**Background**

An automation builder makes small pick-and-place robots that sort and load light parts. It needs a two-finger parallel gripper, driven by compressed air, for the end of the arm. Both fingers must close on the same centre, and the user screws his own jaws to them. About 1,500 will be made a year.

**Goals**

- Each finger travels 4 mm and grips with 25 N at 0.5 MPa.
- It holds workpieces of up to 0.24 kg by friction at that pressure.
- It runs at up to 180 cycles a minute.
- The fingers return to the same closed place within 0.02 mm.
- It works on air from 0.15 to 0.6 MPa, with no oil in it, and at 0 to 60 °C.

**Constraints**

- Everything, with the fingers open and the air fittings on, fits in a 50 mm cube. Jaws and tubes don't count.
- Mass with fittings is at most 200 g.
- The robot's tool plate has a 12 mm centring bore and three M3 screws on a 29 mm circle.
- Some users mount the gripper by its side. Three sides must each take two M3 screws 12 mm apart, with a 3 mm dowel midway between them.
- Air connections and switches share the fourth side. The air fittings have M3 threads and take 3.2 x 2 mm tube.
- Users may add two round 4 mm magnetic switches, to report open and closed.
- Existing jaws have an 8 mm slot, one M3 screw, and a 3.5 mm locating hole 6 mm from that screw.

**Design reasoning**

**25 N a finger from a 50 mm cube**

The grip sets the motor. Some of the force will be lost between motor and jaw. I allow 30%, so each finger needs 25 / 0.7 = 36 N at 0.5 MPa before friction.

Two opposed pistons would need 36 / 0.5 = 72 mm² each, a bore of nearly 10 mm. They would fit, but they need two racks and a pinion to keep the fingers together. A single piston with a wedge is simpler, but the wedge slides under full load, 180 times a minute, on air that brings no oil. I choose a rotary vane with a flat cam. One rotor on ball bearings moves both fingers, and rollers carry the force. The price is a long seal with corners.

The vane chamber is 24 mm across and 12.7 mm high, round an 8 mm hub. The vane offers 8 x 12.7 = 102 mm² at a mean radius of 8 mm, so 0.5 MPa gives 406 N mm. I count on 80% of that after the seals, 325 N mm. The neck has no room for a wider chamber: outside it come the 26 mm spigot and three M3 bolts on a 30.5 mm circle, in a body 35.5 mm across.

The swing sets the gearing. Over 45° the cam would rise 5.1 mm per radian and give 325 / 2 / 5.1 = 32 N a finger, or 22 N after friction: too little. Over 90° it would give 64 N, which loads the slides for no use and sweeps half as much volume again. At 60° the mean rise is 3.8 mm/rad. The slots are plain arcs from radius 7 to 11 mm, so the rise varies and is steepest, 4.1 mm/rad, at mid-stroke. There I have 325 / 2 / 4.1 = 40 N, and about 28 N after friction.

**Keeping the air in and the drag down**

At 0.15 MPa the vane makes only 122 N mm, so the seals must run lightly. The nitrile frame moulded round the vane touches the chamber with one round lip, 0.8 mm wide and squeezed 0.15 mm. I estimate 55 N mm of running drag and 90 N mm to break away. That is a thin margin, and it depends on the grease put in at assembly.

An acetal post with a rubber packing parts the two air spaces. The packing lies 6.6 mm wide on the wall and has a saddle over the hub, so pressure can turn it only slightly round the post.

The housings are 6061, turned and milled from bar and anodised. At 1,500 a year a casting tool gains little, since every bore needs machining anyway, and bar has no pores to leak. The two housings weigh about 60 g; in steel they would weigh about 180 g and break the mass limit. The upper one has a spigot whose end seats dry on the lower one. Air on 26 mm pushes them apart with 0.6 x 531 = 319 N, against about 1,000 N from each bolt at 0.6 N m. Anaerobic sealant fills the 0.1 mm gap outside the spigot.

Shaft, hub and vane are one piece of 303. At 0.6 MPa the air pushes the rotor sideways with 16 x 12.7 x 0.6 = 122 N, or 61 N on each 5 x 8 x 2.5 bearing. The upper bearing reaches up into the centring boss, which saves height.

**Stopping the stroke**

The ends of the cam slots are the stops, metal on metal. A 0.5 mm throttle in each port slows the stroke to an estimated 55 ms. I still expect a blow of up to 240 N on a finger pin. The cam pushes 3.7 mm above the finger, so the pin's 2.9 mm neck sees 240 x 3.7 / 2.39 = 370 MPa. That calls for hardened C45. The blow comes at every stroke, and the edge of the press fit adds to the stress, so the pin's fatigue life and hardness have still to be worked out; if they fall short, the neck must be thicker or the stop softer. The cam is low-carbon steel with a hard case, so its slots resist the rollers while the core stays tough.

**Fingers that roll**

A plain slide loses too much. With the part held 30 mm below the drive, a 15 mm finger presses on its guide with 25 x 30 / 15 = 50 N at each end. At a friction of 0.15 that costs 15 N of the 25. So each finger runs on two rows of five crossed rollers, 2.5 mm across, between ground V rails. A row is 12.5 mm long in a 15 mm finger. That leaves 2.5 mm, and the rollers need 2 mm, half the stroke. Small stamped plates on the finger's ends shut them in.

Rails and fingers are 420 at 55 HRC, ground after hardening. Rollers picked from grades 0.002 mm apart take out the last play. Both rails lie against the walls of a 27 mm channel in a 303 base, so the walls take the rollers' thrust, not the friction under the screws.

**Air, switches and the order of work**

Two M3 elbows sit 25° either side of the fourth face's middle, one for each side of the post. There are no wires. A fork on one finger's roller carries a 2 mm magnet past two switch grooves, with 0.6 mm of aluminium between the magnet's pocket and the nearer groove.

The rotor goes into the lower housing with its bearings and packing, then come sealant, upper body and bolts. I turn the unit over and fit the magnet fork. A draw bolt pulls the cam onto four flats that are 0.02 mm tight, so the bearings see no press load; an M2.5 screw then holds it. The pin rollers are set in the slots in full view. The slide is built and tried as a unit. It goes on next, its coned pins finding the rollers, with four M2.5 screws; the elbows follow. The same four screws free it for service without opening the air chamber.

**Against the brief**

- Travel of 4 mm a finger: met; the slots run from 7 to 11 mm.
- Grip of 25 N: about 28 N at the weakest point, by estimate; to be tested.
- Workpiece of 0.24 kg: at a jaw friction of 0.2, two fingers hold 2 x 0.2 x 25 = 10 N against a weight of 2.4 N, which leaves the arm 7.6 / 0.24 = 32 m/s² of upward acceleration. Met if the grip is.
- 180 cycles a minute: 167 ms each way, against an estimated 120 ms to stroke and build the grip; to be tested.
- Return within 0.02 mm: the grip always takes up the 0.12 mm slot play to the same side; to be tested.
- Same centre for both fingers: one cam drives both, by slots half a turn apart; how far off centre they close is to be measured.
- 0.15 to 0.6 MPa, no oil: starting at 0.15 MPa and the life of the grease are to be tested.
- 0 to 60 °C: within the range of nitrile and acetal; stiffness of the seals at 0 °C is to be tested.
- 50 mm cube: met, at 44 mm over the open fingers, 41.5 mm over the elbows and 45 mm high.
- 200 g: met, at 177 g with elbows.
- Tool plate: met, with a 12 mm h9 boss and three M3 threads on a 29 mm circle.
- Fittings: met, with M3 elbows for 3.2 x 2 mm tube on the fourth side.
- Side mounting and jaws: the layout is met, with two M3 12 mm apart and a 3 mm dowel hole midway on three faces, and on each finger an 8 mm pad with an M3 6 mm from a 3.5 mm pin head. The fit isn't shown: pad and dowel holes have only general tolerances, ±0.1 and ±0.05 mm, and need closer ones to be sure of going together with their partners.
- Switches: they fit their grooves; telling open from closed over 4 mm of travel is to be tested.

Nothing in the gripper holds the grip if the air fails, and a moving arm can then throw the part at someone. So a pilot-operated check valve, which isn't in the model yet, must go in the box with each gripper, to be fitted in the closing line's tube, near the gripper, with its pilot on the opening line. It has a manual release, because the jaws then stay shut with the air off. The trapped air also still drives the cam, so it must be let out there before the slide or a fitting is taken off. The arm must stop while the trapped air still holds a 0.24 kg part; how long that is, what the valve adds to the 120 ms and whether it works at 0.15 MPa are to be tested before release.

Some weak spots stay open. If one finger alone meets the part, the lower bearing sees about 200 N, over its static rating of 90 to 130 N. It must give way to a stronger bearing, unless the buyer can promise that the part is centred or free to centre itself; his answer isn't in yet. A first stroke into an empty chamber hits harder, about 415 N and 640 MPa in the pin; the host needs a soft-start valve, which the buyer has still to confirm, or the pin needs a thicker neck. Open fingers stand 1 mm past the end faces, so a bracket there must stop above them. The rollers need a wiper against dirt, and that need is missed: the model has none. The open fingers end flush with the guides, so a rubber lip on the outer end plate would leave its groove at every opening and be cut as it went back in. Shorter fingers would lose rollers. Guides 2 mm longer at each end, 46 mm in all, would keep a 1 mm lip in its groove; they would stand past the side mounting faces, but only where a bracket must already stop above the open fingers. That layout has still to be drawn and tried, and the lips' drag to be worked out: at 0.15 MPa the vane has 122 - 90 = 32 N mm to spare as it breaks away, or 32 / 2 / 4.1 = 3.9 N a finger for slide and lips together.

design.py (build123d, millimetres) builds the pieces and their assembly, and ends with product, the parts list, where each made piece names the folder of its shop programs. Its other words: bodies: what moves as one, the first standing still; joins: how the copies of a body hold; joints: a tree, each at 0 in the pose drawn; loops: pins that close a linkage; followers: pushed along until they touch; order: each copy with the way it comes from, and how far; show: about six seconds of the product at work; stands: false if it is held, hung or bolted down; mounted: what a wall, door or bench holds; along: threaded on before the wire is fixed; pushed: stays until it is moved on; part_of: the larger machine; in_place: wound, tied or threaded where it sits; yearly: how many are made in a year; spec: the ratings, loads, sizes and flows of such a product; drives: what moves each axis; tools: tool points with their payload; tolerances: datums, sizes and fits that matter, by piece. Part 1 of 2:

FILE: design.py
"""Two-finger parallel air gripper with a vane drive and crossed-roller slides, size 15.

Air turns one vane through 60 degrees. A cam on the vane shaft moves each finger 4 mm.
The fingers travel along x and point down; ports and switch grooves face +y. Drawn closed.
"""
import math

from build123d import *


# ---- Levels in the product, above the pin heads
JAW_Z = 2                       # the fingers' jaw face
BASE_Z = 4                      # underside of holder and guides
ADAPTER_Z = 14                  # the adapter's seat on the holder
TOP_Z = JAW_Z + 41.5            # top mounting face
SHOULDER_Z = TOP_Z - 15.7
JOINT_Z = TOP_Z - 10            # between the two housings
SIDE_HOLE_Z = JAW_Z + 17

# ---- Threads: size, pitch, tap drill; and the drills' point
M3, M2_5, M1_6 = (3, 0.5, 2.5), (2.5, 0.45, 2.05), (1.6, 0.35, 1.25)
DRILL_POINT = 140
EDGE = 0.2                      # broken edges
LEAD = 0.3                      # lead-in chamfers

# ---- Vane motor
SWING = 60
VANE_CLOSED = -90 - SWING / 2   # the vane swings evenly about -y, opposite the stopper
CHAMBER_D, CHAMBER_H, CHAMBER_R = 24, 12.7, 1.5
CHAMBER_Z = TOP_Z - 5 - CHAMBER_H / 2               # its middle
MOUTH_EASE = 0.05               # eases each half's mouth for the seals, by less than their squeeze
SPIGOT_D, SPIGOT_H, SPIGOT_PLAY, SPIGOT_EDGE = 26, 1.5, 0.02, 0.15      # its end seats dry, and shuts the seam in the lip's track
JOINT_GAP, SEALANT_D = 0.1, 34.5                    # between the rims, filled with sealant outside the spigot
SEAL_BORE = 8.6
BEARING_ID, BEARING_OD, BEARING_W = 5, 8, 2.5
BEARING_SPAN = 18.5             # between the bearings' inner faces
BEARING_PROUD = 0.1             # each bearing stands this far into its seal bore
END_PLAY = 0.1                  # over the upper bearing
RELIEF_D, RELIEF_H = 6.6, 0.2   # clears the inner rings
HUB_D, HUB_H, SEAT_D = 8, 11.7, 6.5                 # the O-rings lie on SEAT_D
JOURNAL_H, STEM_D = 2.4, 4.96
TANG_AF, TANG_PRESS = (3.6, 3.8), 0.02              # four flats drive the cam, unequal so that it goes on in phase
TANG_SHORT, TANG_LEAD_ANGLE = 0.1, 30               # they end just short of the cam's underside
SHAFT_THREAD, SHAFT_DRILL, SHAFT_SINK = 5.7, 6.7, 2.6
VANE_T, VANE_H, VANE_TIP, VANE_R, VANE_ROOT_R = 2, 10, 10.8, 0.8, 3.2   # in one piece with the shaft
KEY_HOLE_D, KEY_HOLE_AT, KEY_PAD_D = 2, 8.2, 3.2    # the rubber keys through the vane
FRAME_T, FRAME_W, FRAME_CLEAR = 3.6, 1.8, 0.6       # rubber frame round the vane
LIP_W, LIP_R, SQUEEZE = 0.8, 0.3, 0.15              # narrow round lips of 60 Shore A, so that 0.15 MPa turns the vane
COLLAR_D, COLLAR_H, CREST_AT = 8.8, 1.5, 6.8        # its crest begins just inside the seal bore
ORING_CORD = 1.2                # O-ring 6.5 x 1.2
BACKUP_OD, BACKUP_ID, BACKUP_T = 8.5, 6.7, 0.3
STOPPER_D, STOPPER_H, STOPPER_AT = 5, 16, 8.5
STOPPER_PLAY, STOPPER_LEAD, POCKET_DEPTH = 0.06, 0.5, 1.75
PACKING_W, PACKING_ID = 6.6, 4.9                    # its whole width lies on the wall, which keeps it from turning
SADDLE_W, SADDLE_CLEAR = 4.4, 0.2                   # its saddle over the hub
HUB_SQUEEZE, WALL_SQUEEZE = 0.15, 0.2               # of its lips
BEAD_D, BEAD_W, BEAD_H = 5.8, 0.4, 0.4              # on its ends

# ---- Upper body
BODY_D = 35.5
BODY_CHAMFER = 0.5
BOSS_D, BOSS_H = 12, 1.5        # centring boss for the robot's tool plate
MOUNT_PCD, MOUNT_DEPTH, MOUNT_SINK = 29, 6, 3.4     # 3 x M3 to the tool plate
MOUNT_ANGLES = (30, 150, 270)
BOLT_PCD, BOLT_HOLE, BOLT_L, BOLT_HEAD = 30.5, 3.4, 10, 5     # M3 cap screws, their heads 0.5 under ISO 4762's
BOLT_ANGLES = (90, 210, 330)
NOTCH_W, NOTCH_DEPTH = 6, 4.2   # open counterbores
PORT_ANGLES = (65, 115)
PORT_DROP, PORT_FACE_D, PORT_FACE_AT = 5, 7, 17.2   # spot faces
PORT_THREAD, PORT_DRILL = 3.8, 4.6                  # M3 x 0.5 air port, ISO 16030
# A fixed throttle in each port slows the stroke to about 55 ms, and so softens the blow at its ends
THROTTLE_D, THROTTLE_DROP, THROTTLE_DEPTH = 0.5, 0.8, 5.7

# ---- Adapter body
BLOCK_D, BLOCK_L, BLOCK_W, BLOCK_CHAMFER = 45, 42, 36, 0.4
SIDE_PITCH, SIDE_DEPTH, SIDE_DRILL = 12, 6, 7.2     # 2 x M3 and a dowel hole on three faces
DOWEL_D, DOWEL_PILOT, DOWEL_SINK = 3, 2.8, 4.2      # for a dowel ISO 2338, 3 mm
CROSS_GROOVE_Z, CROSS_GROOVE_W, CROSS_GROOVE_DEPTH = 22, 2.5, 1.7
SWITCH_D, SWITCH_MOUTH, SWITCH_AT = 4.2, 3, 15.5    # for round 4 mm auto switches
SWITCH_Z = (SHOULDER_Z - 3.5, SHOULDER_Z - 8.2)
BOLT_THREAD, BOLT_DRILL = 5, 5.8
CAM_POCKET_D, CAM_POCKET_H = 32, 3
REGISTER_D, REGISTER_H, REGISTER_PLAY = 34, 1.1, 0.04   # centres the holder
STEM_BORE, ROLLER_RECESS_D, ROLLER_RECESS_H = 5.4, 6.8, 0.5
MAGNET_POCKET_L, MAGNET_POCKET_Y, MAGNET_POCKET_H, MAGNET_POCKET_R = 14, (8, 12.8), 9.2, 1.6
FIXTURE_HOLE_D, FIXTURE_HOLE_X, FIXTURE_HOLE_DEPTH = 2.5, -10.5, 5  # clocks the body in its fixtures
BASE_THREAD, BASE_DRILL = 5.4, 6.4
DIMPLE_D, DIMPLE_DEPTH, DIMPLE_Z, DIMPLE_ANGLES = 0.9, 0.1, 30.1, (-45, -40)
LABEL_Z, LABEL_H, LABEL_ARC, LABEL_T = 28.2, 4.9, 82, 0.08

# ---- Guide holder and guides
HOLDER_H, HOLDER_L, HOLDER_W = ADAPTER_Z - BASE_Z, 41.6, 35.6
HOLDER_RECESS = 1.2
HEAD_RECESS_D, HEAD_RECESS_H = 8, 0.7               # under the shaft bolt
BEVEL_W, BEVEL_ANGLE = 2.8, 30
CHANNEL_W, CHANNEL_END = 27, 17.5                   # the walls end in a land at CHANNEL_END
TRACK_RELIEF = 0.5              # over the fingers
PIN_SLOT_W = 3.5
GUIDE_SIDE, GUIDE_L = 7, BLOCK_L
TRACK_W = CHANNEL_W - 2 * GUIDE_SIDE
GUIDE_Y = (CHANNEL_W - GUIDE_SIDE) / 2
SCREW_X, SCREW_Y, SCREW_HOLE, SCREW_L = 16, 10.5, 2.9, 12   # 4 x M2.5 through guides and holder
SCREW_BORE_D, SCREW_BORE_H = 4.8, 2.6
LOW_HEAD_D, LOW_HEAD_H, LOW_SCREW_L = 5, 1, 5       # extra-low-head M2.5 screws, for guides and cam
RAIL_SCREW_X, RAIL_BORE_D, RAIL_BORE_H = 7.5, 5.5, 0.8  # two hold each guide to the holder, their heads within the cam pocket
RAIL_THREAD, RAIL_DRILL = 4.7, 5.4

# ---- Crossed-roller slides
RACE_Z = 8                      # the line of the V grooves
ROLLER_D, ROLLER_L, ROLLERS = 2.5, 2.4, 5           # five to a row
ROOT_W, ROOT_DEPTH = 1, 1.8     # grinding relief at the root of each V
FINGER_L, FINGER_W, FINGER_H = 15, 12, 9
PAD_W, PAD_H, PAD_CHAMFER = 8, BASE_Z - JAW_Z, 0.5
PIN_FROM_END, JAW_HOLE_AT, JAW_THREAD = 5, 6, 6     # one M3 for the jaw, outboard of the pin
RACE_Y = (FINGER_W + TRACK_W) / 4
VEE_DEPTH = ROLLER_D / math.sqrt(2) - (TRACK_W - FINGER_W) / 4
PLATE_T, EAR_TIP, PLATE_R = 1, 7.7, 0.5
PLATE_SCREW_Y, PLATE_SCREW_Z, PLATE_SCREW_L = 3, 6.1, 3
PLATE_HOLE, PLATE_SINK = 1.8, 3                     # for screws ISO 7046 M1.6
PLATE_THREAD, PLATE_DRILL = 2.6, 3.3

# ---- Cam and finger pins
PIN_CLOSED, STROKE = 7, 4       # each pin's distance from the axis, and its travel
CAM_D, CAM_T, CAM_Z = 31, 2.3, 13.4
CAM_SLOT_W, CAM_HOLE_R = 4.12, 0.2
PIN_D, PIN_PRESS, PIN_NECK_D = 3, 0.01, 2.9         # the nickel adds 0.006 to the press
PIN_HEAD_D, PIN_TIP_D, PIN_L = 3.5, 2.4, 16.7
PIN_RELIEF_D, PIN_RELIEF_W = 2.7, 0.8
PIN_LEAD, PIN_ROOT_R = 0.4, 0.2                     # the tip's cone, and the radius at its root
PIN_ROLLER_OD, PIN_ROLLER_ID, PIN_ROLLER_H = 4, 2.5, 3.3
SHAFT_ROLLER_OD, SHAFT_ROLLER_ID, SHAFT_ROLLER_H = 6.4, 5.1, 1.6

# ---- Magnet holder, from the pin that carries it
FORK_Z, FORK_T, FORK_L, FORK_W, FORK_GAP = CAM_Z + CAM_T, 1, 18, 14, 6.5
FORK_NOSE, FORK_NOSE_R, FORK_SHOULDER, FORK_HOLE = 3.3, 2, 3, 4.1
FORK_THROAT, FORK_THROAT_R, FORK_R = 3.5, 3, 1.6
FORK_SWAY = 0.4                                     # degrees each way, until the fork meets the shaft roller
ARM_L, ARM_Y, ARM_H, ARM_R = 6, (9, 12.4), 7.1, 0.5
ARM_X = PIN_CLOSED + STROKE / 2                     # the magnet is central at mid-stroke
MAGNET_D, MAGNET_L, MAGNET_Y, MAGNET_H, MAGNET_HOLE = 2, 5, 10.9, 5.6, 2.1

# ---- Barbed swivel elbow, M3, from the port's spot face
WASHER_OD, WASHER_T = 5, 0.4
STUD_BORE, WAIST_D, WAIST_H, CROSS_HOLE_D = 1.2, 2.2, 2, 1                  # of the hollow stud
SLOT_W, SLOT_DEPTH = 0.6, 0.7                       # in its head
ELBOW_D, ELBOW_H, STUD_HEAD_H, STUD_L = 5, 5, 1.8, 3
ELBOW_TURNS = (3, 177)          # each barb lies nearly level, pointing away from the other
BARB_L, BARB_CONE_L, BARB_D, BARB_NECK_D, BARB_BORE = 8, 2.2, 2.9, 2, 1.4

UP = (Align.CENTER, Align.CENTER, Align.MIN)
DOWN = (Align.CENTER, Align.CENTER, Align.MAX)


def polar(radius, angle):
    return radius * math.cos(math.radians(angle)), radius * math.sin(math.radians(angle))


def point_height(d, angle=DRILL_POINT):
    """How far a drill's tip runs ahead of its full diameter."""
    return d / 2 / math.tan(math.radians(angle / 2))


def outline(points, plane=Plane.XZ):
    """A sketch through corners (u, v) or (u, v, radius); on XZ it is half a section to revolve."""
    with BuildSketch(plane) as sketch:
        Polygon(*[p[:2] for p in points], align=None)
        for u, v, radius in (p for p in points if len(p) == 3):
            fillet(sketch.vertices().sort_by_distance((u, v, 0))[0], radius)
    return sketch.sketch


def blind_hole(d, depth, drill_d, drill_depth, sink, angle=DRILL_POINT):
    """What a blind tapped or reamed hole takes away, from z = 0 down: countersink, full size, drilling, point."""
    with BuildPart() as hole:
        revolve(outline([(0, 0), (sink / 2, 0), (d / 2, (d - sink) / 2), (d / 2, -depth), (drill_d / 2, -depth),
                         (drill_d / 2, -drill_depth), (0, -drill_depth - point_height(drill_d, angle))]), Axis.Z)
    return hole.part


def tapped_hole(thread, depth, drill_depth, sink=None, angle=DRILL_POINT):
    d, _, drill_d = thread
    return blind_hole(d, depth, drill_d, drill_depth, sink or d + 2 * EDGE, angle)


def drilling(d, depth, angle=DRILL_POINT):
    """What a plain drill takes away, from z = 1 down."""
    with BuildPart() as hole:
        revolve(outline([(0, 1), (d / 2, 1), (d / 2, -depth), (0, -depth - point_height(d, angle))]), Axis.Z)
    return hole.part


def radial(angle, radius, z):
    """A plane on a round wall: z points outward, x runs level and clockwise."""
    return Plane((*polar(radius, angle), z), x_dir=(*polar(1, angle - 90), 0), z_dir=(*polar(1, angle), 0))


def across(angle):
    """An upright plane through the axis: x points outward at that angle, y up."""
    return Plane((0, 0, 0), x_dir=(*polar(1, angle), 0), z_dir=(*polar(1, angle - 90), 0))


def motor_bore(middle, way, floor):
    """One housing's half of the vane chamber, seal bore and bearing seat, inward from the chamber's mouth.
    way: 1 in the upper body, -1 in the adapter; floor: the play over the bearing."""
    end, step = CHAMBER_H / 2, BEARING_SPAN / 2 + BEARING_PROUD
    seat = BEARING_SPAN / 2 + BEARING_W + floor
    mouth = way * (JOINT_Z - SPIGOT_H - CHAMBER_Z)
    corners = [(CHAMBER_D / 2 + MOUTH_EASE, mouth), (CHAMBER_D / 2, mouth + LEAD),
               (CHAMBER_D / 2, end, CHAMBER_R), (SEAL_BORE / 2 + LEAD, end), (SEAL_BORE / 2, end + LEAD),
               (SEAL_BORE / 2, step), (BEARING_OD / 2, step + (SEAL_BORE - BEARING_OD) / 2),
               (BEARING_OD / 2, seat), (RELIEF_D / 2, seat), (RELIEF_D / 2, seat + RELIEF_H)]
    return [(r, middle + way * z, *rest) for r, z, *rest in corners]


def vee(face, way, z):
    """A V raceway with its root relief, as corners (y, z): it opens at y = face and runs in along way."""
    root = VEE_DEPTH - ROOT_W / 2
    upper = [(-1, VEE_DEPTH + 1), (root, ROOT_W / 2), (ROOT_DEPTH, ROOT_W / 2)]
    return [(face + way * u, z + v) for u, v in upper + [(u, -v) for u, v in reversed(upper)]]


# ---------------------------------------------------------------- housings
UPPER_RIM = JOINT_Z + JOINT_GAP - TOP_Z
UPPER_END = JOINT_Z - SPIGOT_H - TOP_Z
UPPER_OUTSIDE = [(BOSS_D / 2 - EDGE, BOSS_H), (BOSS_D / 2, BOSS_H - EDGE), (BOSS_D / 2, 0),
                 (BODY_D / 2 - BODY_CHAMFER, 0), (BODY_D / 2, -BODY_CHAMFER)]
UPPER_SPIGOT = [((SPIGOT_D - SPIGOT_PLAY) / 2 - SPIGOT_EDGE, UPPER_END), ((SPIGOT_D - SPIGOT_PLAY) / 2, UPPER_END + SPIGOT_EDGE),
                ((SPIGOT_D - SPIGOT_PLAY) / 2, UPPER_RIM), (BODY_D / 2 - JOINT_GAP, UPPER_RIM), (BODY_D / 2, UPPER_RIM + JOINT_GAP)]
UPPER_BORE = motor_bore(CHAMBER_Z - TOP_Z, 1, END_PLAY)


def make_upper_body():
    """Upper half of the vane chamber, with the ports and the top mounting face. Origin: middle of that face."""
    with BuildPart() as body:
        revolve(outline([(0, BOSS_H), *UPPER_OUTSIDE, *UPPER_SPIGOT[::-1], *UPPER_BORE, (0, UPPER_BORE[-1][1])]), Axis.Z)
        # open counterbores and bolt holes
        with BuildSketch():
            with PolarLocations((BOLT_PCD + NOTCH_W) / 2, 3, BOLT_ANGLES[0]):
                SlotCenterToCenter(NOTCH_W, NOTCH_W)
        extrude(amount=-NOTCH_DEPTH, mode=Mode.SUBTRACT)
        with PolarLocations(BOLT_PCD / 2, 3, BOLT_ANGLES[0]):
            Hole(BOLT_HOLE / 2)
        # mounting threads, drilled through
        mount = tapped_hole(M3, MOUNT_DEPTH, 1 - UPPER_END, MOUNT_SINK)
        with PolarLocations(MOUNT_PCD / 2, 3, MOUNT_ANGLES[0]):
            add(mount, mode=Mode.SUBTRACT)
        # ports: spot face, flat-bottomed thread, and a throttle to each side of the stopper
        port, throttle = tapped_hole(M3, PORT_THREAD, PORT_DRILL, angle=180), drilling(THROTTLE_D, THROTTLE_DEPTH)
        with Locations(*[radial(a, PORT_FACE_AT, -PORT_DROP) for a in PORT_ANGLES]):
            Cylinder(PORT_FACE_D / 2, 1, align=UP, mode=Mode.SUBTRACT)
            add(port, mode=Mode.SUBTRACT)
        with Locations(*[radial(a, PORT_FACE_AT, -PORT_DROP - THROTTLE_DROP) for a in PORT_ANGLES]):
            add(throttle, mode=Mode.SUBTRACT)
        # stopper pocket
        with Locations((0, STOPPER_AT, CHAMBER_Z - TOP_Z)):
            Cylinder(STOPPER_D / 2, CHAMBER_H / 2 + POCKET_DEPTH, align=UP, mode=Mode.SUBTRACT)
    return body.part


BLOCK_H, NECK_TOP = SHOULDER_Z - ADAPTER_Z, JOINT_Z - ADAPTER_Z
ADAPTER_NECK = [(BODY_D / 2 - EDGE, NECK_TOP), (BODY_D / 2, NECK_TOP - EDGE), (BODY_D / 2, BLOCK_H),
                (BLOCK_D / 2 - BLOCK_CHAMFER, BLOCK_H), (BLOCK_D / 2, BLOCK_H - BLOCK_CHAMFER)]
ADAPTER_FOOT = [((REGISTER_D - REGISTER_PLAY) / 2 - LEAD, -REGISTER_H), ((REGISTER_D - REGISTER_PLAY) / 2, LEAD - REGISTER_H),
                ((REGISTER_D - REGISTER_PLAY) / 2, 0), (BLOCK_D / 2 - EDGE, 0), (BLOCK_D / 2, EDGE)]
ADAPTER_BORE = [(SPIGOT_D / 2 + LEAD, NECK_TOP), (SPIGOT_D / 2, NECK_TOP - LEAD), (SPIGOT_D / 2, NECK_TOP - SPIGOT_H),
                *motor_bore(CHAMBER_Z - ADAPTER_Z, -1, 0)]
ADAPTER_POCKET = [(CAM_POCKET_D / 2, -REGISTER_H), (CAM_POCKET_D / 2, CAM_POCKET_H), (ROLLER_RECESS_D / 2, CAM_POCKET_H),
                  (ROLLER_RECESS_D / 2, CAM_POCKET_H + ROLLER_RECESS_H)]
SIDE_FACES = {0: BLOCK_L / 2, 180: BLOCK_L / 2, 270: BLOCK_W / 2}       # direction: distance from the axis


def make_adapter_body():
    """The frame: lower half of the vane chamber, cam pocket and side mounting faces. Origin: middle of its seat."""
    with BuildPart() as body:
        revolve(outline([*ADAPTER_NECK[::-1], *ADAPTER_BORE, (STEM_BORE / 2, ADAPTER_BORE[-1][1]),
                         (STEM_BORE / 2, ADAPTER_POCKET[-1][1]), *ADAPTER_POCKET[::-1], *ADAPTER_FOOT]), Axis.Z)
        # four flats, their upper edges broken
        for angle, at in {**SIDE_FACES, 90: BLOCK_W / 2}.items():
            flat = outline([(at, -1), (BLOCK_D, -1), (BLOCK_D, BLOCK_H), (at - EDGE, BLOCK_H), (at, BLOCK_H - EDGE)], across(angle))
            extrude(flat, amount=BLOCK_D / 2, both=True, mode=Mode.SUBTRACT)
        # side mounting: two threads and a dowel hole on three faces
        thread = tapped_hole(M3, SIDE_DEPTH, SIDE_DRILL, MOUNT_SINK)
        dowel = blind_hole(DOWEL_D, SIDE_DEPTH, DOWEL_PILOT, SIDE_DRILL, DOWEL_SINK)
        with Locations(*[radial(a, at, SIDE_HOLE_Z - ADAPTER_Z) for a, at in SIDE_FACES.items()]):
            add(dowel, mode=Mode.SUBTRACT)
            with GridLocations(SIDE_PITCH, 0, 2, 1):
                add(thread, mode=Mode.SUBTRACT)
        # cross groove on the +x face
        with Locations((BLOCK_L / 2, 0, CROSS_GROOVE_Z - ADAPTER_Z)):
            Box(2 * CROSS_GROOVE_DEPTH, BLOCK_W, CROSS_GROOVE_W, align=UP, mode=Mode.SUBTRACT)
        # switch grooves
        with BuildSketch(Plane.YZ):
            with Locations(*[(SWITCH_AT, z - ADAPTER_Z) for z in SWITCH_Z]):
                Circle(SWITCH_D / 2)
                Rectangle(SWITCH_D, SWITCH_MOUTH, align=(Align.MIN, Align.CENTER))
        extrude(amount=BLOCK_D / 2, both=True, mode=Mode.SUBTRACT)
        # from above: bolt threads and stopper pocket
        bolt = tapped_hole(M3, BOLT_THREAD, BOLT_DRILL)
        with Locations((0, 0, NECK_TOP)):
            with PolarLocations(BOLT_PCD / 2, 3, BOLT_ANGLES[0]):
                add(bolt, mode=Mode.SUBTRACT)
        with Locations((0, STOPPER_AT, CHAMBER_Z - ADAPTER_Z)):
            Cylinder(STOPPER_D / 2, CHAMBER_H / 2 + POCKET_DEPTH, align=DOWN, mode=Mode.SUBTRACT)
        # from below: magnet pocket, threads for the base, fixture hole
        with BuildSketch():
            with Locations((0, sum(MAGNET_POCKET_Y) / 2)):
                RectangleRounded(MAGNET_POCKET_L, MAGNET_POCKET_Y[1] - MAGNET_POCKET_Y[0], MAGNET_POCKET_R)
        extrude(amount=MAGNET_POCKET_H, mode=Mode.SUBTRACT)
        screw, fixture = tapped_hole(M2_5, BASE_THREAD, BASE_DRILL), drilling(FIXTURE_HOLE_D, FIXTURE_HOLE_DEPTH)
        with GridLocations(2 * SCREW_X, 2 * SCREW_Y, 2, 2):
            add(screw, rotation=(180, 0, 0), mode=Mode.SUBTRACT)
        with Locations((FIXTURE_HOLE_X, 0, CAM_POCKET_H)):
            add(fixture, rotation=(180, 0, 0), mode=Mode.SUBTRACT)
        # two dimples beside the label
        dimple = drilling(DIMPLE_D, DIMPLE_DEPTH, 118)
        with Locations(*[radial(a, BODY_D / 2, DIMPLE_Z - ADAPTER_Z) for a in DIMPLE_ANGLES]):
            add(dimple, mode=Mode.SUBTRACT)
    return body.part


HOLDER_FLOOR = HOLDER_H - HOLDER_RECESS
HOLDER_BORE = [(REGISTER_D / 2 + LEAD, HOLDER_H), (REGISTER_D / 2, HOLDER_H - LEAD), (REGISTER_D / 2, HOLDER_FLOOR),
               (HEAD_RECESS_D / 2, HOLDER_FLOOR), (HEAD_RECESS_D / 2, HOLDER_FLOOR - HEAD_RECESS_H)]
BEVEL_H = BEVEL_W * math.tan(math.radians(BEVEL_ANGLE))


def make_guide_holder():
    """Steel base that shuts the cam pocket and carries both guides; its walls line them up and take the rollers' thrust. Origin: middle of its underside."""
    with BuildPart() as holder:
        revolve(outline([(0, 0), (BLOCK_D / 2, 0), (BLOCK_D / 2, HOLDER_H - EDGE), (BLOCK_D / 2 - EDGE, HOLDER_H),
                         *HOLDER_BORE, (0, HOLDER_BORE[-1][1])]), Axis.Z)
        # flats, and the bevels along the lower edges
        side = [(HOLDER_W / 2 - BEVEL_W, 0), (HOLDER_W / 2, BEVEL_H), (HOLDER_W / 2, HOLDER_H + 1)]
        extrude(outline(side + [(-y, z) for y, z in reversed(side)], Plane.YZ), amount=HOLDER_L / 2, both=True, mode=Mode.INTERSECT)
        # channel, relief over the fingers, lands at the walls' ends
        Box(BLOCK_D, CHANNEL_W, GUIDE_SIDE, align=UP, mode=Mode.SUBTRACT)
        Box(BLOCK_D, TRACK_W, GUIDE_SIDE + TRACK_RELIEF, align=UP, mode=Mode.SUBTRACT)
        with GridLocations(BLOCK_D, 0, 2, 1):
            Box(BLOCK_D - 2 * CHANNEL_END, HOLDER_W, GUIDE_SIDE, align=UP, mode=Mode.SUBTRACT)
        # slots for the finger pins, and screw holes
        with BuildSketch():
            with GridLocations(2 * PIN_CLOSED + STROKE, 0, 2, 1):
                SlotCenterToCenter(STROKE, PIN_SLOT_W)
            with GridLocations(2 * SCREW_X, 2 * SCREW_Y, 2, 2):
                Circle(SCREW_HOLE / 2)
        extrude(amount=HOLDER_H, mode=Mode.SUBTRACT)
        # seats of the screws that hold the guides, sunk under the cam
        with Locations((0, 0, HOLDER_FLOOR)):
            with GridLocations(2 * RAIL_SCREW_X, 2 * SCREW_Y, 2, 2):
                CounterBoreHole(SCREW_HOLE / 2, RAIL_BORE_D / 2, RAIL_BORE_H)
    return holder.part


# ---------------------------------------------------------------- slides
def make_guide():
    """Fixed V rail, its raceway toward -y. Origin: middle of its underside."""
    with BuildPart() as guide:
        Box(GUIDE_L, GUIDE_SIDE, GUIDE_SIDE, align=UP)
        chamfer(guide.edges().filter_by(Axis.X), LEAD)
        extrude(outline(vee(-GUIDE_SIDE / 2, 1, RACE_Z - BASE_Z), Plane.YZ), amount=GUIDE_L / 2, both=True, mode=Mode.SUBTRACT)
        with Locations(*[Location((x, SCREW_Y - GUIDE_Y, 0), (180, 0, 0)) for x in (-SCREW_X, SCREW_X)]):
            CounterBoreHole(SCREW_HOLE / 2, SCREW_BORE_D / 2, SCREW_BORE_H)
        # blind threads in its seat
        thread = tapped_hole(M2_5, RAIL_THREAD, RAIL_DRILL)
        with Locations(*[(x, SCREW_Y - GUIDE_Y, GUIDE_SIDE) for x in (-RAIL_SCREW_X, RAIL_SCREW_X)]):
            add(thread, mode=Mode.SUBTRACT)
    return guide.part


FINGER_ENDS = (-PIN_FROM_END, FINGER_L - PIN_FROM_END)


def make_finger():
    """Sliding jaw carrier; +x points outward. Origin: on the pin's axis, in the jaw face."""
    with BuildPart() as finger:
        side = [(PAD_W / 2 - PAD_CHAMFER, 0), (PAD_W / 2, PAD_CHAMFER), (PAD_W / 2, PAD_H), (FINGER_W / 2, PAD_H), (FINGER_W / 2, FINGER_H)]
        inner_end = Plane.YZ.offset(FINGER_ENDS[0])
        extrude(outline(side + [(-y, z) for y, z in reversed(side)], inner_end), amount=FINGER_L, dir=(1, 0, 0))
        for way in (-1, 1):
            extrude(outline(vee(-way * FINGER_W / 2, way, RACE_Z - JAW_Z), inner_end), amount=FINGER_L, dir=(1, 0, 0), mode=Mode.SUBTRACT)
        # from the jaw face: the pin's seat and the jaw thread
        jaw = tapped_hole(M3, JAW_THREAD, FINGER_H + 1)
        with Locations(Location((0, 0, 0), (180, 0, 0))):
            CounterSinkHole(PIN_D / 2, PIN_D / 2 + EDGE / 2, counter_sink_angle=90)
        with Locations((JAW_HOLE_AT, 0, 0)):
            add(jaw, rotation=(180, 0, 0), mode=Mode.SUBTRACT)
        # threads for the end plates
        thread = tapped_hole(M1_6, PLATE_THREAD, PLATE_DRILL, M1_6[0] + EDGE)
        with Locations(radial(180, -FINGER_ENDS[0], PLATE_SCREW_Z - JAW_Z), radial(0, FINGER_ENDS[1], PLATE_SCREW_Z - JAW_Z)):
            with GridLocations(2 * PLATE_SCREW_Y, 0, 2, 1):
                add(thread, mode=Mode.SUBTRACT)
    return finger.part


EAR_BASE = EAR_TIP - FINGER_W / 2
PLATE_SIDE = [(FINGER_W / 2, BASE_Z - RACE_Z), (FINGER_W / 2, -EAR_BASE), (EAR_TIP, 0), (FINGER_W / 2, EAR_BASE),
              (FINGER_W / 2, JAW_Z + FINGER_H - RACE_Z)]
PLATE_OUTLINE = [(way * u, v, PLATE_R) for way in (1, -1) for u, v in PLATE_SIDE[::way]]


def make_end_plate():
    """Keeps the rollers in: its ears reach into the guides' grooves. Origin: on the raceway line, on the face that seats."""
    with BuildPart() as plate:
        extrude(outline(PLATE_OUTLINE, Plane.XY), amount=PLATE_T, dir=(0, 0, 1))
        with Locations((0, PLATE_SCREW_Z - RACE_Z, PLATE_T)):
            with GridLocations(2 * PLATE_SCREW_Y, 0, 2, 1):
                CounterSinkHole(PLATE_HOLE / 2, PLATE_SINK / 2, counter_sink_angle=90)
    return plate.part


PIN_SEAT_D = PIN_D + PIN_PRESS
PIN_SEAT_END = JAW_Z + FINGER_H - LEAD
PIN_ROOT = CAM_Z + (PIN_NECK_D - PIN_TIP_D) / 2     # a cone joins tip and neck, and the roller rests on it
PIN_PROFILE = [(PIN_TIP_D / 2 - PIN_LEAD, PIN_L), (PIN_TIP_D / 2, PIN_L - PIN_LEAD), (PIN_TIP_D / 2, PIN_ROOT, PIN_ROOT_R), (PIN_NECK_D / 2, CAM_Z),
               (PIN_NECK_D / 2, PIN_SEAT_END + LEAD), (PIN_SEAT_D / 2, PIN_SEAT_END), (PIN_SEAT_D / 2, JAW_Z + PIN_RELIEF_W),
               (PIN_RELIEF_D / 2, JAW_Z + PIN_RELIEF_W), (PIN_RELIEF_D / 2, JAW_Z), (PIN_HEAD_D / 2, JAW_Z),
               (PIN_HEAD_D / 2, LEAD), (PIN_HEAD_D / 2 - LEAD, 0)]


def make_finger_pin():
    """Its head locates the jaw, its tip carries the cam roller. Origin: the head's end."""
    with BuildPart() as pin:
        revolve(outline([(0, PIN_L), *PIN_PROFILE, (0, 0)]), Axis.Z)
    return pin.part


def sleeve(outside, inside, height, mouth=None):
    """A plain roller standing on z = 0, its outer edges broken, its bore countersunk to mouth at both ends."""
    with BuildPart() as roller:
        Cylinder(outside / 2, height, align=UP)
        chamfer(roller.edges().filter_by(GeomType.CIRCLE), EDGE / 2)
        Hole(inside / 2)
        if mouth:
            chamfer(roller.edges().filter_by(GeomType.CIRCLE).group_by(SortBy.RADIUS)[0], (mouth - inside) / 2)
    return roller.part


def make_pin_roller():
    """Runs in the cam, and reaches nearly to the pocket's ceiling, which keeps it on. The left one also carries the magnet holder."""
    return sleeve(PIN_ROLLER_OD, PIN_ROLLER_ID, PIN_ROLLER_H, PIN_NECK_D)


def make_shaft_roller():
    """Guides the magnet holder's fork."""
    return sleeve(SHAFT_ROLLER_OD, SHAFT_ROLLER_ID, SHAFT_ROLLER_H)


CAM_TRACK = [polar(PIN_CLOSED + STROKE * k / 2, -SWING * k / 2) for k in range(3)]      # closed, half open, open


def cam_slots(width):
    """Two arc slots, half a turn apart, that rise by the stroke over the swing; their ends stop the vane."""
    with BuildSketch() as slots:
        with BuildLine(mode=Mode.PRIVATE):
            track = ThreePointArc(*CAM_TRACK)
        with PolarLocations(0, 2):
            SlotArc(track, width)
    return slots.sketch


CAM_HOLE = [size - TANG_PRESS for size in TANG_AF]


def make_cam():
    """Turns the vane's swing into the fingers' stroke. Origin: middle of its underside."""
    with BuildPart() as cam:
        Cylinder(CAM_D / 2, CAM_T, align=UP)
        extrude(cam_slots(CAM_SLOT_W), amount=CAM_T, dir=(0, 0, 1), mode=Mode.SUBTRACT)
        # lead-ins for the rollers
        chamfer([edge for slot in cam.faces().sort_by(Axis.Z)[0].inner_wires() for edge in slot.edges()], LEAD)
        # the drive hole is tight on the shaft's four flats
        with BuildSketch():
            RectangleRounded(*CAM_HOLE, CAM_HOLE_R, rotation=VANE_CLOSED)
        extrude(amount=CAM_T, mode=Mode.SUBTRACT)
    return cam.part


FORK_OUTLINE = [(-FORK_NOSE, -FORK_NOSE, FORK_NOSE_R), (FORK_SHOULDER, -FORK_W / 2, FORK_R), (FORK_L, -FORK_W / 2, ARM_R),
                (FORK_L, -FORK_GAP / 2, ARM_R), (FORK_THROAT, -FORK_GAP / 2, FORK_THROAT_R),
                (FORK_THROAT, FORK_GAP / 2, FORK_THROAT_R), (FORK_L, FORK_GAP / 2, ARM_R), (FORK_L, FORK_W / 2, ARM_R),
                (ARM_X + ARM_L / 2, FORK_W / 2, FORK_R), (ARM_X + ARM_L / 2, ARM_Y[1], ARM_R), (ARM_X - ARM_L / 2, ARM_Y[1], ARM_R),
                (ARM_X - ARM_L / 2, ARM_Y[0], FORK_R), (-FORK_NOSE, FORK_NOSE, FORK_NOSE_R)]


def make_magnet_holder():
    """A fork that rides on one pin roller and carries the magnet along the switch grooves. Origin: under that roller's hole."""
    with BuildPart() as holder:
        extrude(outline(FORK_OUTLINE, Plane.XY), amount=FORK_T, dir=(0, 0, 1))
        with BuildSketch(Plane.XY.offset(FORK_T)):
            with Locations((ARM_X, sum(ARM_Y) / 2)):
                RectangleRounded(ARM_L, ARM_Y[1] - ARM_Y[0], ARM_R)
        extrude(amount=ARM_H - FORK_T)
        with Locations(Location((0, 0, 0), (180, 0, 0))):
            CounterSinkHole(FORK_HOLE / 2, FORK_HOLE / 2 + LEAD, counter_sink_angle=90)
        with BuildSketch(Plane.YZ.offset(ARM_X)):
            with Locations((MAGNET_Y, MAGNET_H)):
                Circle(MAGNET_HOLE / 2)
        extrude(amount=ARM_L, both=True, mode=Mode.SUBTRACT)
    return holder.part


# ---------------------------------------------------------------- vane motor; origins at the chamber's middle, the vane along +x
SHAFT_TOP = BEARING_SPAN / 2 + JOURNAL_H
CAM_SEAT = CAM_Z + CAM_T - CHAMBER_Z
TANG_H, TANG_LEAD = CAM_T - TANG_SHORT, LEAD * math.tan(math.radians(TANG_LEAD_ANGLE))
SHAFT_END = CAM_SEAT - TANG_H
TANG_FLATS = {angle: TANG_AF[k % 2] / 2 for k, angle in enumerate((0, 90, 180, 270))}       # direction: distance from the axis
SHAFT_SHOULDER = [(BEARING_ID / 2, BEARING_SPAN / 2), (SEAT_D / 2 - EDGE, BEARING_SPAN / 2), (SEAT_D / 2, BEARING_SPAN / 2 - LEAD),
                  (SEAT_D / 2, HUB_H / 2), (HUB_D / 2, HUB_H / 2)]
SHAFT_UPPER = [(BEARING_ID / 2 - LEAD, SHAFT_TOP), (BEARING_ID / 2, SHAFT_TOP - LEAD), *SHAFT_SHOULDER]
SHAFT_LOWER = [(STEM_D / 2 - EDGE, SHAFT_END), (STEM_D / 2, SHAFT_END + EDGE), (STEM_D / 2, -SHAFT_TOP - LEAD),
               (BEARING_ID / 2, -SHAFT_TOP), *[(r, -z) for r, z in SHAFT_SHOULDER]]


VANE_RIM = [(VANE_TIP, way * VANE_H / 2, VANE_R) for way in (1, -1)]


def vane_plan(root_r, reach):
    """Hub and vane seen along the axis, blended by root_r; the vane runs out to reach."""
    with BuildSketch() as plan:
        Circle(HUB_D / 2)
        Rectangle(reach, VANE_T, align=(Align.MIN, Align.CENTER))
        fillet(plan.vertices().filter_by_position(Axis.X, 0, HUB_D / 2), root_r)
    return plan.sketch


def make_vane_shaft():
    """Shaft, hub and vane in one piece."""
    with BuildPart() as shaft:
        # the vane is what is left of a turned disc
        revolve(outline([(0, VANE_H / 2), *VANE_RIM, (0, -VANE_H / 2)]), Axis.Z)
        extrude(vane_plan(VANE_ROOT_R, CHAMBER_D / 2), amount=VANE_H, both=True, mode=Mode.INTERSECT)
        with Locations((KEY_HOLE_AT, 0, 0)):
            Cylinder(KEY_HOLE_D / 2, 2 * VANE_T, rotation=(90, 0, 0), mode=Mode.SUBTRACT)
        revolve(outline([(0, SHAFT_TOP), *SHAFT_UPPER, *SHAFT_LOWER[::-1], (0, SHAFT_END)]), Axis.Z)
        # four flats for the cam, with their lead-ins
        for angle, at in TANG_FLATS.items():
            flat = [(at - TANG_LEAD, SHAFT_END), (HUB_D, SHAFT_END), (HUB_D, CAM_SEAT), (at, CAM_SEAT), (at, SHAFT_END + LEAD)]
            extrude(outline(flat, across(angle)), amount=HUB_D / 2, both=True, mode=Mode.SUBTRACT)
        thread = tapped_hole(M2_5, SHAFT_THREAD, SHAFT_DRILL, SHAFT_SINK)
        with Locations((0, 0, SHAFT_END)):
            add(thread, rotation=(180, 0, 0), mode=Mode.SUBTRACT)
    return shaft.part


def chamber_side(grow):
    """The chamber's outer wall and corners, grown by so much, as corners (r, z) from the top down."""
    return [(CHAMBER_D / 2 + grow, way * (CHAMBER_H / 2 + grow), CHAMBER_R + grow) for way in (1, -1)]


def collar_radius(z):
    """On the cone that runs from the hub's end to the collar's crest."""
    return HUB_D / 2 + (COLLAR_D - HUB_D) / 2 * (z - HUB_H / 2) / (CREST_AT - HUB_H / 2)


def make_vane_seal():
    """Nitrile frame with one round lip along the vane's free edges, and a collar at each end of the hub."""
    shaft, end = make_vane_shaft(), CHAMBER_H / 2
    lip, frame, top = end + SQUEEZE, end - FRAME_CLEAR, HUB_H / 2 + COLLAR_H
    with BuildPart() as seal:
        extrude(outline([(0, lip), *chamber_side(SQUEEZE), (0, -lip)]), amount=LIP_W / 2, both=True)
        fillet([edge for side in seal.faces().filter_by(Axis.Y) for edge in side.edges().sort_by(Axis.X)[1:]], LIP_R)
        extrude(outline([(0, frame), *chamber_side(-FRAME_CLEAR), (0, -frame)]), amount=FRAME_T / 2, both=True)
        with BuildSketch(Plane.XZ):
            RectangleRounded(CHAMBER_D - 2 * (FRAME_CLEAR + FRAME_W), 2 * (frame - FRAME_W), VANE_R)
            with Locations((KEY_HOLE_AT + KEY_PAD_D / 2, 0)):
                SlotCenterToCenter(KEY_PAD_D, KEY_PAD_D, mode=Mode.SUBTRACT)
        extrude(amount=FRAME_T, both=True, mode=Mode.SUBTRACT)
        # collars, and at each a gusset of the lip that fills the seal bore's chamfer
        collar = [(0, HUB_H / 2), (HUB_D / 2, HUB_H / 2), (COLLAR_D / 2, CREST_AT), (COLLAR_D / 2, CREST_AT + EDGE), (COLLAR_D / 2 - LEAD, top), (0, top)]
        gusset = [(0, end), (SEAL_BORE / 2 + LEAD + SQUEEZE, end), (SEAL_BORE / 2, lip + LEAD), (0, lip + LEAD)]
        for way in (1, -1):
            revolve(outline([(r, way * z) for r, z in collar]), Axis.Z)
            extrude(outline([(r, way * z) for r, z in gusset]), amount=LIP_R, both=True)
        add(shaft, mode=Mode.SUBTRACT)
    return seal.part


def make_stopper():
    """Resin post that backs the packing and clocks the two housings to each other."""
    with BuildPart() as stopper:
        Cylinder((STOPPER_D - STOPPER_PLAY) / 2, STOPPER_H)
        chamfer(stopper.edges().filter_by(GeomType.CIRCLE), STOPPER_LEAD)
    return stopper.part


def in_chamber(plan, inner, wall, proud):
    """A plan about the stopper, raised to the chamber's height and by proud more at each end.
    inner: its corners (r, z) along the hub's upper half; wall: how far it is pressed into the wall."""
    upper = [*inner, (CHAMBER_D / 2 + wall, CHAMBER_H / 2 + proud, CHAMBER_R + wall)]
    room = upper + [(r, -z, *rest) for r, z, *rest in reversed(upper)]
    with BuildPart() as part:
        extrude(plan, amount=CHAMBER_H, both=True)
        revolve(outline([(r - STOPPER_AT, *rest) for r, *rest in room]), Axis((-STOPPER_AT, 0, 0), (0, 0, 1)), mode=Mode.INTERSECT)
    return part.part


def make_stopper_packing():
    """Parts the two air spaces. Its back lies on the wall and its saddle over the hub, so that it cannot turn on the stopper;
    a lip runs along the hub, over each end, round the stopper and along the wall. Origin: the stopper's middle; +x outward."""
    end, inward, outward = CHAMBER_H / 2, (Align.MAX, Align.CENTER), (Align.MIN, Align.CENTER)
    with BuildSketch() as block:
        Circle(PACKING_W / 2)
        Rectangle(STOPPER_AT, PACKING_W, align=outward)
        Rectangle(STOPPER_AT, SADDLE_W, align=inward)
        Circle(PACKING_ID / 2, mode=Mode.SUBTRACT)
    with BuildSketch() as lip:
        RectangleRounded(2 * (STOPPER_AT - HUB_D / 2 + HUB_SQUEEZE), LIP_W, LIP_R)
        Circle((BEAD_D + BEAD_W) / 2)
        Circle((BEAD_D - BEAD_W) / 2, mode=Mode.SUBTRACT)
    body = in_chamber(block.sketch, [(collar_radius(z) + SADDLE_CLEAR, z) for z in (HUB_H / 2, end)], 0, 0)
    lips = in_chamber(lip.sketch, [(collar_radius(z) - HUB_SQUEEZE, z) for z in (VANE_H / 2, end + BEAD_H)], WALL_SQUEEZE, BEAD_H)
    with BuildPart() as packing:
        add([body, lips])
    return packing.part


def make_back_up_ring():
    with BuildPart() as ring:
        Cylinder(BACKUP_OD / 2, BACKUP_T, align=UP)
        Hole(BACKUP_ID / 2)
    return ring.part


# ---------------------------------------------------------------- bought parts
def make_bearing_inner_ring():
    bore, rim = BEARING_ID / 2, BEARING_ID / 2 + 0.55
    with BuildPart() as ring:
        revolve(outline([(bore, 0, EDGE), (rim, 0), (rim, BEARING_W), (bore, BEARING_W, EDGE)]), Axis.Z)
    return ring.part


def make_bearing_outer_ring():
    """With its balls and both shields, which lie back from the faces."""
    bore, lip, rim = BEARING_ID / 2 + 0.6, BEARING_OD / 2 - 0.45, BEARING_OD / 2
    with BuildPart() as ring:
        revolve(outline([(bore, EDGE), (lip, EDGE), (lip, 0), (rim, 0, EDGE), (rim, BEARING_W, EDGE), (lip, BEARING_W),
                         (lip, BEARING_W - EDGE), (bore, BEARING_W - EDGE)]), Axis.Z)
    return ring.part


def make_o_ring():
    with BuildPart() as ring:
        Torus((SEAT_D + ORING_CORD) / 2, ORING_CORD / 2)
    return ring.part


def make_crossed_roller():
    with BuildPart() as roller:
        Cylinder(ROLLER_D / 2, ROLLER_L)
        chamfer(roller.edges().filter_by(GeomType.CIRCLE), EDGE / 2)
    return roller.part


def make_magnet():
    with BuildPart() as magnet:
        Cylinder(MAGNET_D / 2, MAGNET_L, align=UP)
        chamfer(magnet.edges().filter_by(GeomType.CIRCLE), EDGE)
    return magnet.part


def cap_screw(d, length, head, key):
    """A socket cap screw whose head is as high as its thread is wide."""
    with BuildPart() as screw:
        revolve(outline([(0, -length), (0.38 * d, -length), (d / 2, 0.12 * d - length), (d / 2, 0), (head / 2, 0),
                         (head / 2, 0.9 * d), (head / 2 - 0.1 * d, d), (0, d)]), Axis.Z)
        with BuildSketch(Plane.XY.offset(d)):
            RegularPolygon(key / 2, 6, major_radius=False)
        extrude(amount=-0.55 * d, mode=Mode.SUBTRACT)
    return screw.part


def make_body_bolt():
    return cap_screw(M3[0], BOLT_L, BOLT_HEAD, 2.5)


def make_guide_screw():
    return cap_screw(M2_5[0], SCREW_L, 4.5, 2)


def countersunk(d, length, head):
    """Half section of a 90 degree countersunk screw, its head's top on z = 0."""
    return outline([(0, -length), (0.4 * d, -length), (d / 2, 0.1 * d - length), (d / 2, (d - head) / 2), (head / 2, 0), (0, 0)])


def make_low_head_screw():
    r, head = M2_5[0] / 2, LOW_HEAD_D / 2
    with BuildPart() as screw:
        revolve(outline([(0, -LOW_SCREW_L), (r - LEAD, -LOW_SCREW_L), (r, LEAD - LOW_SCREW_L), (r, 0), (head, 0), (head, LOW_HEAD_H, LEAD), (0, LOW_HEAD_H)]), Axis.Z)
        with BuildSketch(Plane.XY.offset(LOW_HEAD_H)):
            RegularPolygon(1.5 / 2, 6, major_radius=False)
        extrude(amount=-LOW_HEAD_H, mode=Mode.SUBTRACT)
    return screw.part


def make_plate_screw():
    with BuildPart() as screw:
        revolve(countersunk(M1_6[0], PLATE_SCREW_L, PLATE_SINK), Axis.Z)
        for plane in (Plane.XZ, Plane.YZ):      # cross recess, size 0
            extrude(outline([(-0.85, 0), (-0.3, -0.8), (0.3, -0.8), (0.85, 0)], plane), amount=0.2, both=True, mode=Mode.SUBTRACT)
    return screw.part


def make_joint_sealant():
    """As cured: a bead in the chamfer round the spigot, and a film between the rims. Origin: middle of the adapter's rim."""
    r, spigot = SPIGOT_D / 2, (SPIGOT_D - SPIGOT_PLAY) / 2
    with BuildPart() as sealant:
        revolve(outline([(spigot, -LEAD), (r, -LEAD), (r + LEAD, 0), (SEALANT_D / 2, 0), (SEALANT_D / 2, JOINT_GAP), (spigot, JOINT_GAP)]), Axis.Z)
        with PolarLocations(BOLT_PCD / 2, 3, BOLT_ANGLES[0]):
            Hole(BOLT_HOLE / 2)
    return sealant.part


def make_sealing_washer():
    with BuildPart() as washer:
        Cylinder(WASHER_OD / 2, WASHER_T, align=UP)
        Hole(M3[0] / 2)
    return washer.part


ELBOW_AXIS = WASHER_T + ELBOW_H / 2
STUD_SEAT = 2 * WASHER_T + ELBOW_H


def make_elbow_body():
    """Banjo ring with its barb along +x, for soft tube of 2 mm bore."""
    with BuildPart() as body:
        with Locations((0, 0, WASHER_T)):
            Cylinder(ELBOW_D / 2, ELBOW_H, align=UP)
        barb = [(0, 0), (0, BARB_NECK_D / 2), (BARB_L - BARB_CONE_L, BARB_NECK_D / 2), (BARB_L - BARB_CONE_L, BARB_D / 2),
                (BARB_L - BARB_CONE_L + EDGE, BARB_D / 2), (BARB_L, BARB_NECK_D / 2 - EDGE / 2), (BARB_L, 0)]
        revolve(outline(barb, Plane.XY.offset(ELBOW_AXIS)), Axis((0, 0, ELBOW_AXIS), (1, 0, 0)))
        Hole(M3[0] / 2 + EDGE / 4)
        with Locations((0, 0, ELBOW_AXIS)):
            Cylinder(BARB_BORE / 2, BARB_L, rotation=(0, 90, 0), align=UP, mode=Mode.SUBTRACT)
    return body.part


def make_elbow_stud():
    """Hollow M3 stud with a slotted head; air enters by the cross hole in its waist."""
    r, top, waist = M3[0] / 2, STUD_SEAT + STUD_HEAD_H, [ELBOW_AXIS - WAIST_H / 2, ELBOW_AXIS + WAIST_H / 2]
    with BuildPart() as stud:
        revolve(outline([(STUD_BORE / 2, -STUD_L), (r - LEAD, -STUD_L), (r, LEAD - STUD_L), (r, waist[0]), (WAIST_D / 2, waist[0]),
                         (WAIST_D / 2, waist[1]), (r, waist[1]), (r, STUD_SEAT), (ELBOW_D / 2, STUD_SEAT), (ELBOW_D / 2, top, 2 * EDGE),
                         (0, top), (0, waist[1]), (STUD_BORE / 2, waist[1])]), Axis.Z)
        with Locations((0, 0, ELBOW_AXIS)):
            Cylinder(CROSS_HOLE_D / 2, ELBOW_D, rotation=(0, 90, 0), mode=Mode.SUBTRACT)
        with Locations((0, 0, top)):
            Box(SLOT_W, 2 * ELBOW_D, SLOT_DEPTH, align=DOWN, mode=Mode.SUBTRACT)
    return stud.part


def make_label():
    """Self-adhesive type label, blank, as it lies on the neck."""
    inner, outer = BODY_D / 2, BODY_D / 2 + LABEL_T
    with BuildPart() as label:
        revolve(outline([(inner, 0), (outer, 0), (outer, LABEL_H), (inner, LABEL_H)]), Axis.Z, LABEL_ARC)
    return label.part

# ---------------------------------------------------------------- places
ROTOR = Location((0, 0, CHAMBER_Z), (0, 0, VANE_CLOSED))
STOPPER = Location((0, STOPPER_AT, CHAMBER_Z), (0, 0, 90))
FINGERS = [Location((PIN_CLOSED, 0, 0)), Location((-PIN_CLOSED, 0, 0), (0, 0, 180))]
PLATES = [f * radial(angle, abs(x), RACE_Z).location * Rotation(0, 0, 180) for f in FINGERS for angle, x in zip((180, 0), FINGER_ENDS)]
ROWS = [f * Location((FINGER_ENDS[0] + (k + 0.5) * FINGER_L / ROLLERS, side * RACE_Y, RACE_Z), (side * 45 * (-1) ** k, 0, 0))
        for f in FINGERS for side in (1, -1) for k in range(ROLLERS)]
BEARINGS_Z = (CHAMBER_Z - BEARING_SPAN / 2 - BEARING_W, CHAMBER_Z + BEARING_SPAN / 2)
BACKUPS_Z = (CHAMBER_Z - BEARING_SPAN / 2, CHAMBER_Z + BEARING_SPAN / 2 - BACKUP_T)
ORING_AT = BEARING_SPAN / 2 - BACKUP_T - ORING_CORD / 2
PORTS = [radial(a, PORT_FACE_AT, TOP_Z - PORT_DROP).location * Rotation(0, 0, turn) for a, turn in zip(PORT_ANGLES, ELBOW_TURNS)]
FORK = Location((-PIN_CLOSED, 0, FORK_Z))

if __name__ == "__main__":
    guide, finger, pin, plate = make_guide(), make_finger(), make_finger_pin(), make_end_plate()
    inner, outer, o_ring, back_up = make_bearing_inner_ring(), make_bearing_outer_ring(), make_o_ring(), make_back_up_ring()
    bolt, screw, plate_screw, roller = make_body_bolt(), make_guide_screw(), make_plate_screw(), make_crossed_roller()
    elbow, stud, washer = make_elbow_body(), make_elbow_stud(), make_sealing_washer()
    low_screw, pin_roller = make_low_head_screw(), make_pin_roller()
    assembly = Compound(children=[
        Location((0, 0, ADAPTER_Z)) * make_adapter_body(),  # Adapter body-1
        Location((0, 0, TOP_Z)) * make_upper_body(),  # Upper body-1
        Location((0, 0, JOINT_Z)) * make_joint_sealant(),  # Joint sealant-1
        *[Location((*polar(BOLT_PCD / 2, a), TOP_Z - NOTCH_DEPTH)) * bolt for a in BOLT_ANGLES],  # Body bolt
        STOPPER * make_stopper(),  # Stopper-1
        STOPPER * make_stopper_packing(),  # Stopper packing-1
        ROTOR * make_vane_shaft(),  # Vane shaft-1
        ROTOR * make_vane_seal(),  # Vane seal-1
        *[Location((0, 0, CHAMBER_Z + way * ORING_AT)) * o_ring for way in (-1, 1)],  # O-ring
        *[Location((0, 0, z)) * back_up for z in BACKUPS_Z],  # Back-up ring
        *[Location((0, 0, z)) * inner for z in BEARINGS_Z],  # Bearing inner ring
        *[Location((0, 0, z)) * outer for z in BEARINGS_Z],  # Bearing outer ring
        Location((0, 0, FORK_Z)) * make_shaft_roller(),  # Shaft roller-1
        FORK * make_magnet_holder(),  # Magnet holder-1
        FORK * Location((ARM_X - MAGNET_L / 2, MAGNET_Y, MAGNET_H), (0, 90, 0)) * make_magnet(),  # Magnet-1
        Location((0, 0, CAM_Z)) * make_cam(),  # Cam-1
        Location((0, 0, CAM_Z), (180, 0, 0)) * low_screw,  # Shaft bolt with thread lock-1
        Location((0, 0, BASE_Z)) * make_guide_holder(),  # Guide holder-1
        *[Rotation(0, 0, a) * Location((0, GUIDE_Y, BASE_Z)) * guide for a in (0, 180)],  # Guide
        *[Location((x, y, BASE_Z + SCREW_BORE_H), (180, 0, 0)) * screw for y in (SCREW_Y, -SCREW_Y) for x in (SCREW_X, -SCREW_X)],  # Guide screw
        *[Location((x, y, BASE_Z + HOLDER_FLOOR - RAIL_BORE_H)) * low_screw for y in (SCREW_Y, -SCREW_Y) for x in (RAIL_SCREW_X, -RAIL_SCREW_X)],  # Rail screw
        *[f * Location((0, 0, JAW_Z)) * finger for f in FINGERS],  # Finger
        *[f * pin for f in FINGERS],  # Finger pin
        *[f * Location((0, 0, CAM_Z)) * pin_roller for f in FINGERS],  # Pin roller
        *[place * roller for place in ROWS],  # Crossed roller
        *[place * plate for place in PLATES],  # End plate
        *[place * Location((u, PLATE_SCREW_Z - RACE_Z, PLATE_T)) * plate_screw for place in PLATES for u in (-PLATE_SCREW_Y, PLATE_SCREW_Y)],  # Plate screw
        *[port * elbow for port in PORTS],  # Elbow body
        *[port * stud for port in PORTS],  # Elbow stud
        *[port * Location((0, 0, z)) * washer for port in PORTS for z in (0, WASHER_T + ELBOW_H)],  # Sealing washer
        Location((0, 0, LABEL_Z), (0, 0, -90 - LABEL_ARC / 2)) * make_label(),  # Label-1
    ])


def copies(name, first, last):
    return [f"{name}-{k}" for k in range(first, last + 1)]


def put(names, way, travel):
    return {"put": [names] if isinstance(names, str) else names, "from": list(way), "travel": travel}


def finger_steps(n):
    """Finger n on the bench: its pin, and the inner end plate, which no driver reaches later."""
    inward = (-1, 0, 0) if n == 1 else (1, 0, 0)
    return [{"put": [f"Finger-{n}"]}, put(f"Finger pin-{n}", BELOW, 20), put(f"End plate-{2 * n - 1}", inward, 5),
            put(copies("Plate screw", 4 * n - 3, 4 * n - 2), inward, 6)]


def row_steps(n):
    """Both roller rows of finger n go in from the guides' ends, and the outer end plate shuts them in."""
    outward, first = (1, 0, 0) if n == 1 else (-1, 0, 0), 2 * ROLLERS * (n - 1) + 1
    return [*[put([f"Crossed roller-{first + k}", f"Crossed roller-{first + ROLLERS + k}"], outward, 22) for k in range(ROLLERS)],
            put(f"End plate-{2 * n}", outward, 8), put(copies("Plate screw", 4 * n - 1, 4 * n), outward, 10)]


def elbow_steps(n):
    out = (*polar(1, PORT_ANGLES[n - 1]), 0)
    return [{"group": f"elbow {n}", "steps": [{"put": [f"Elbow stud-{n}"]}, put(f"Sealing washer-{2 * n}", [-v for v in out], 10),
                                              put(f"Elbow body-{n}", [-v for v in out], 10), put(f"Sealing washer-{2 * n - 1}", [-v for v in out], 6)]},
            put(f"@elbow {n}", out, 10)]


def motor_fits(middle, way, floor):
    """The close sizes of one housing's half of the motor; the words are those of motor_bore."""
    seat = BEARING_SPAN / 2 + BEARING_W
    fits = [(BEARING_OD / 2, seat - BEARING_W / 2, {"size": "H7", "position": 0.02, "ra": 0.8}),
            ((BEARING_OD + RELIEF_D) / 4, seat + floor, {"place": 0.03}),
            (SEAL_BORE / 2, ORING_AT, {"size": "H8", "ra": 0.4}),
            (CHAMBER_D / 2, CHAMBER_H / 2 - 2 * CHAMBER_R, {"size": "H8", "position": 0.02, "ra": 0.4}),
            (STOPPER_AT, CHAMBER_H / 2, {"place": 0.03, "ra": 0.4})]
    return [{"at": [0, -r, middle + way * z], **fit} for r, z, fit in fits]


def raceway_fits(walls, z):
    """Both flanks of each V, where the rollers run. walls: (y of the wall, direction into the metal)."""
    return [{"at": [0, face + way * VEE_DEPTH / 3, z + side * VEE_DEPTH * 2 / 3], "place": 0.005, "ra": 0.2} for face, way in walls for side in (1, -1)]


LAND_AT, RIM_AT = (CHAMBER_D + SPIGOT_D) / 4, (BODY_D + BOLT_PCD) / 4       # the housing joint's two faces
JOURNAL_K5 = [0, 0.006]         # k5 begins 0.001 over the size
ABOVE, BELOW = (0, 0, 1), (0, 0, -1)
RATED_BAR, MOST_BAR, SEAL_EFFICIENCY = 5, 6, 0.8
GRIP_N, CYCLES_A_MINUTE = 25, 180                                   # rated grip of each finger, and top rate
VANE_MOMENT = CHAMBER_H * (CHAMBER_D ** 2 - HUB_D ** 2) / 8         # vane area x mean radius, mm3
TORQUE_PER_BAR = VANE_MOMENT * SEAL_EFFICIENCY / 1e4                # N m
BEARING = "ball bearing MR85ZZ 5x8x2.5, radial play MC5"
LOW_SCREW = {"bought": f"extra-low-head socket screw M2.5x{LOW_SCREW_L}, head {LOW_HEAD_D} x {LOW_HEAD_H}, with thread lock", "material": "alloy steel 42CrMo4", "finish": "zinc steel",
             "grams": 0.3, "threads": [{"male": True, "d": M2_5[0], "pitch": M2_5[1], "from": [0, 0, 0], "to": [0, 0, -LOW_SCREW_L]}]}
ELBOW = "barbed swivel elbow M3 for 3.2 x 2 tube"

product = {
    "name": "Two-finger parallel air gripper with vane drive, size 15",
    "yearly": 1500,
    "pieces": {
        "Adapter body": {"folder": "adapter_body", "material": "aluminium 6061-T6", "finish": "anodised aluminium"},
        "Upper body": {"folder": "upper_body", "material": "aluminium 6061-T6", "finish": "anodised aluminium"},
        "Guide holder": {"folder": "guide_holder", "material": "stainless steel 303", "finish": "stainless steel"},
        "Guide": {"folder": "guide", "material": "stainless steel 420", "finish": "stainless steel"},
        "Finger": {"folder": "finger", "material": "stainless steel 420", "finish": "stainless steel"},
        "End plate": {"folder": "end_plate", "material": "stainless steel 304", "finish": "stainless steel"},
        "Finger pin": {"folder": "finger_pin", "material": "steel C45", "finish": "nickel"},
        "Pin roller": {"folder": "pin_roller", "material": "stainless steel 420", "finish": "stainless steel"},
        "Shaft roller": {"folder": "shaft_roller", "material": "stainless steel 420", "finish": "stainless steel"},
        "Cam": {"folder": "cam", "material": "steel DC01", "finish": "blackened steel"},
        "Magnet holder": {"folder": "magnet_holder", "material": "aluminium 6061-T6", "finish": "anodised aluminium"},
        "Vane shaft": {"folder": "vane_shaft", "material": "stainless steel 303", "finish": "stainless steel"},
        "Vane seal": {"folder": "vane_seal", "material": "rubber NBR", "finish": "black rubber"},
        "Stopper": {"folder": "stopper", "material": "acetal (POM)", "finish": "white plastic"},
        "Stopper packing": {"folder": "stopper_packing", "material": "rubber NBR", "finish": "black rubber"},
        "Back-up ring": {"folder": "back_up_ring", "material": "stainless steel 304", "finish": "stainless steel"},
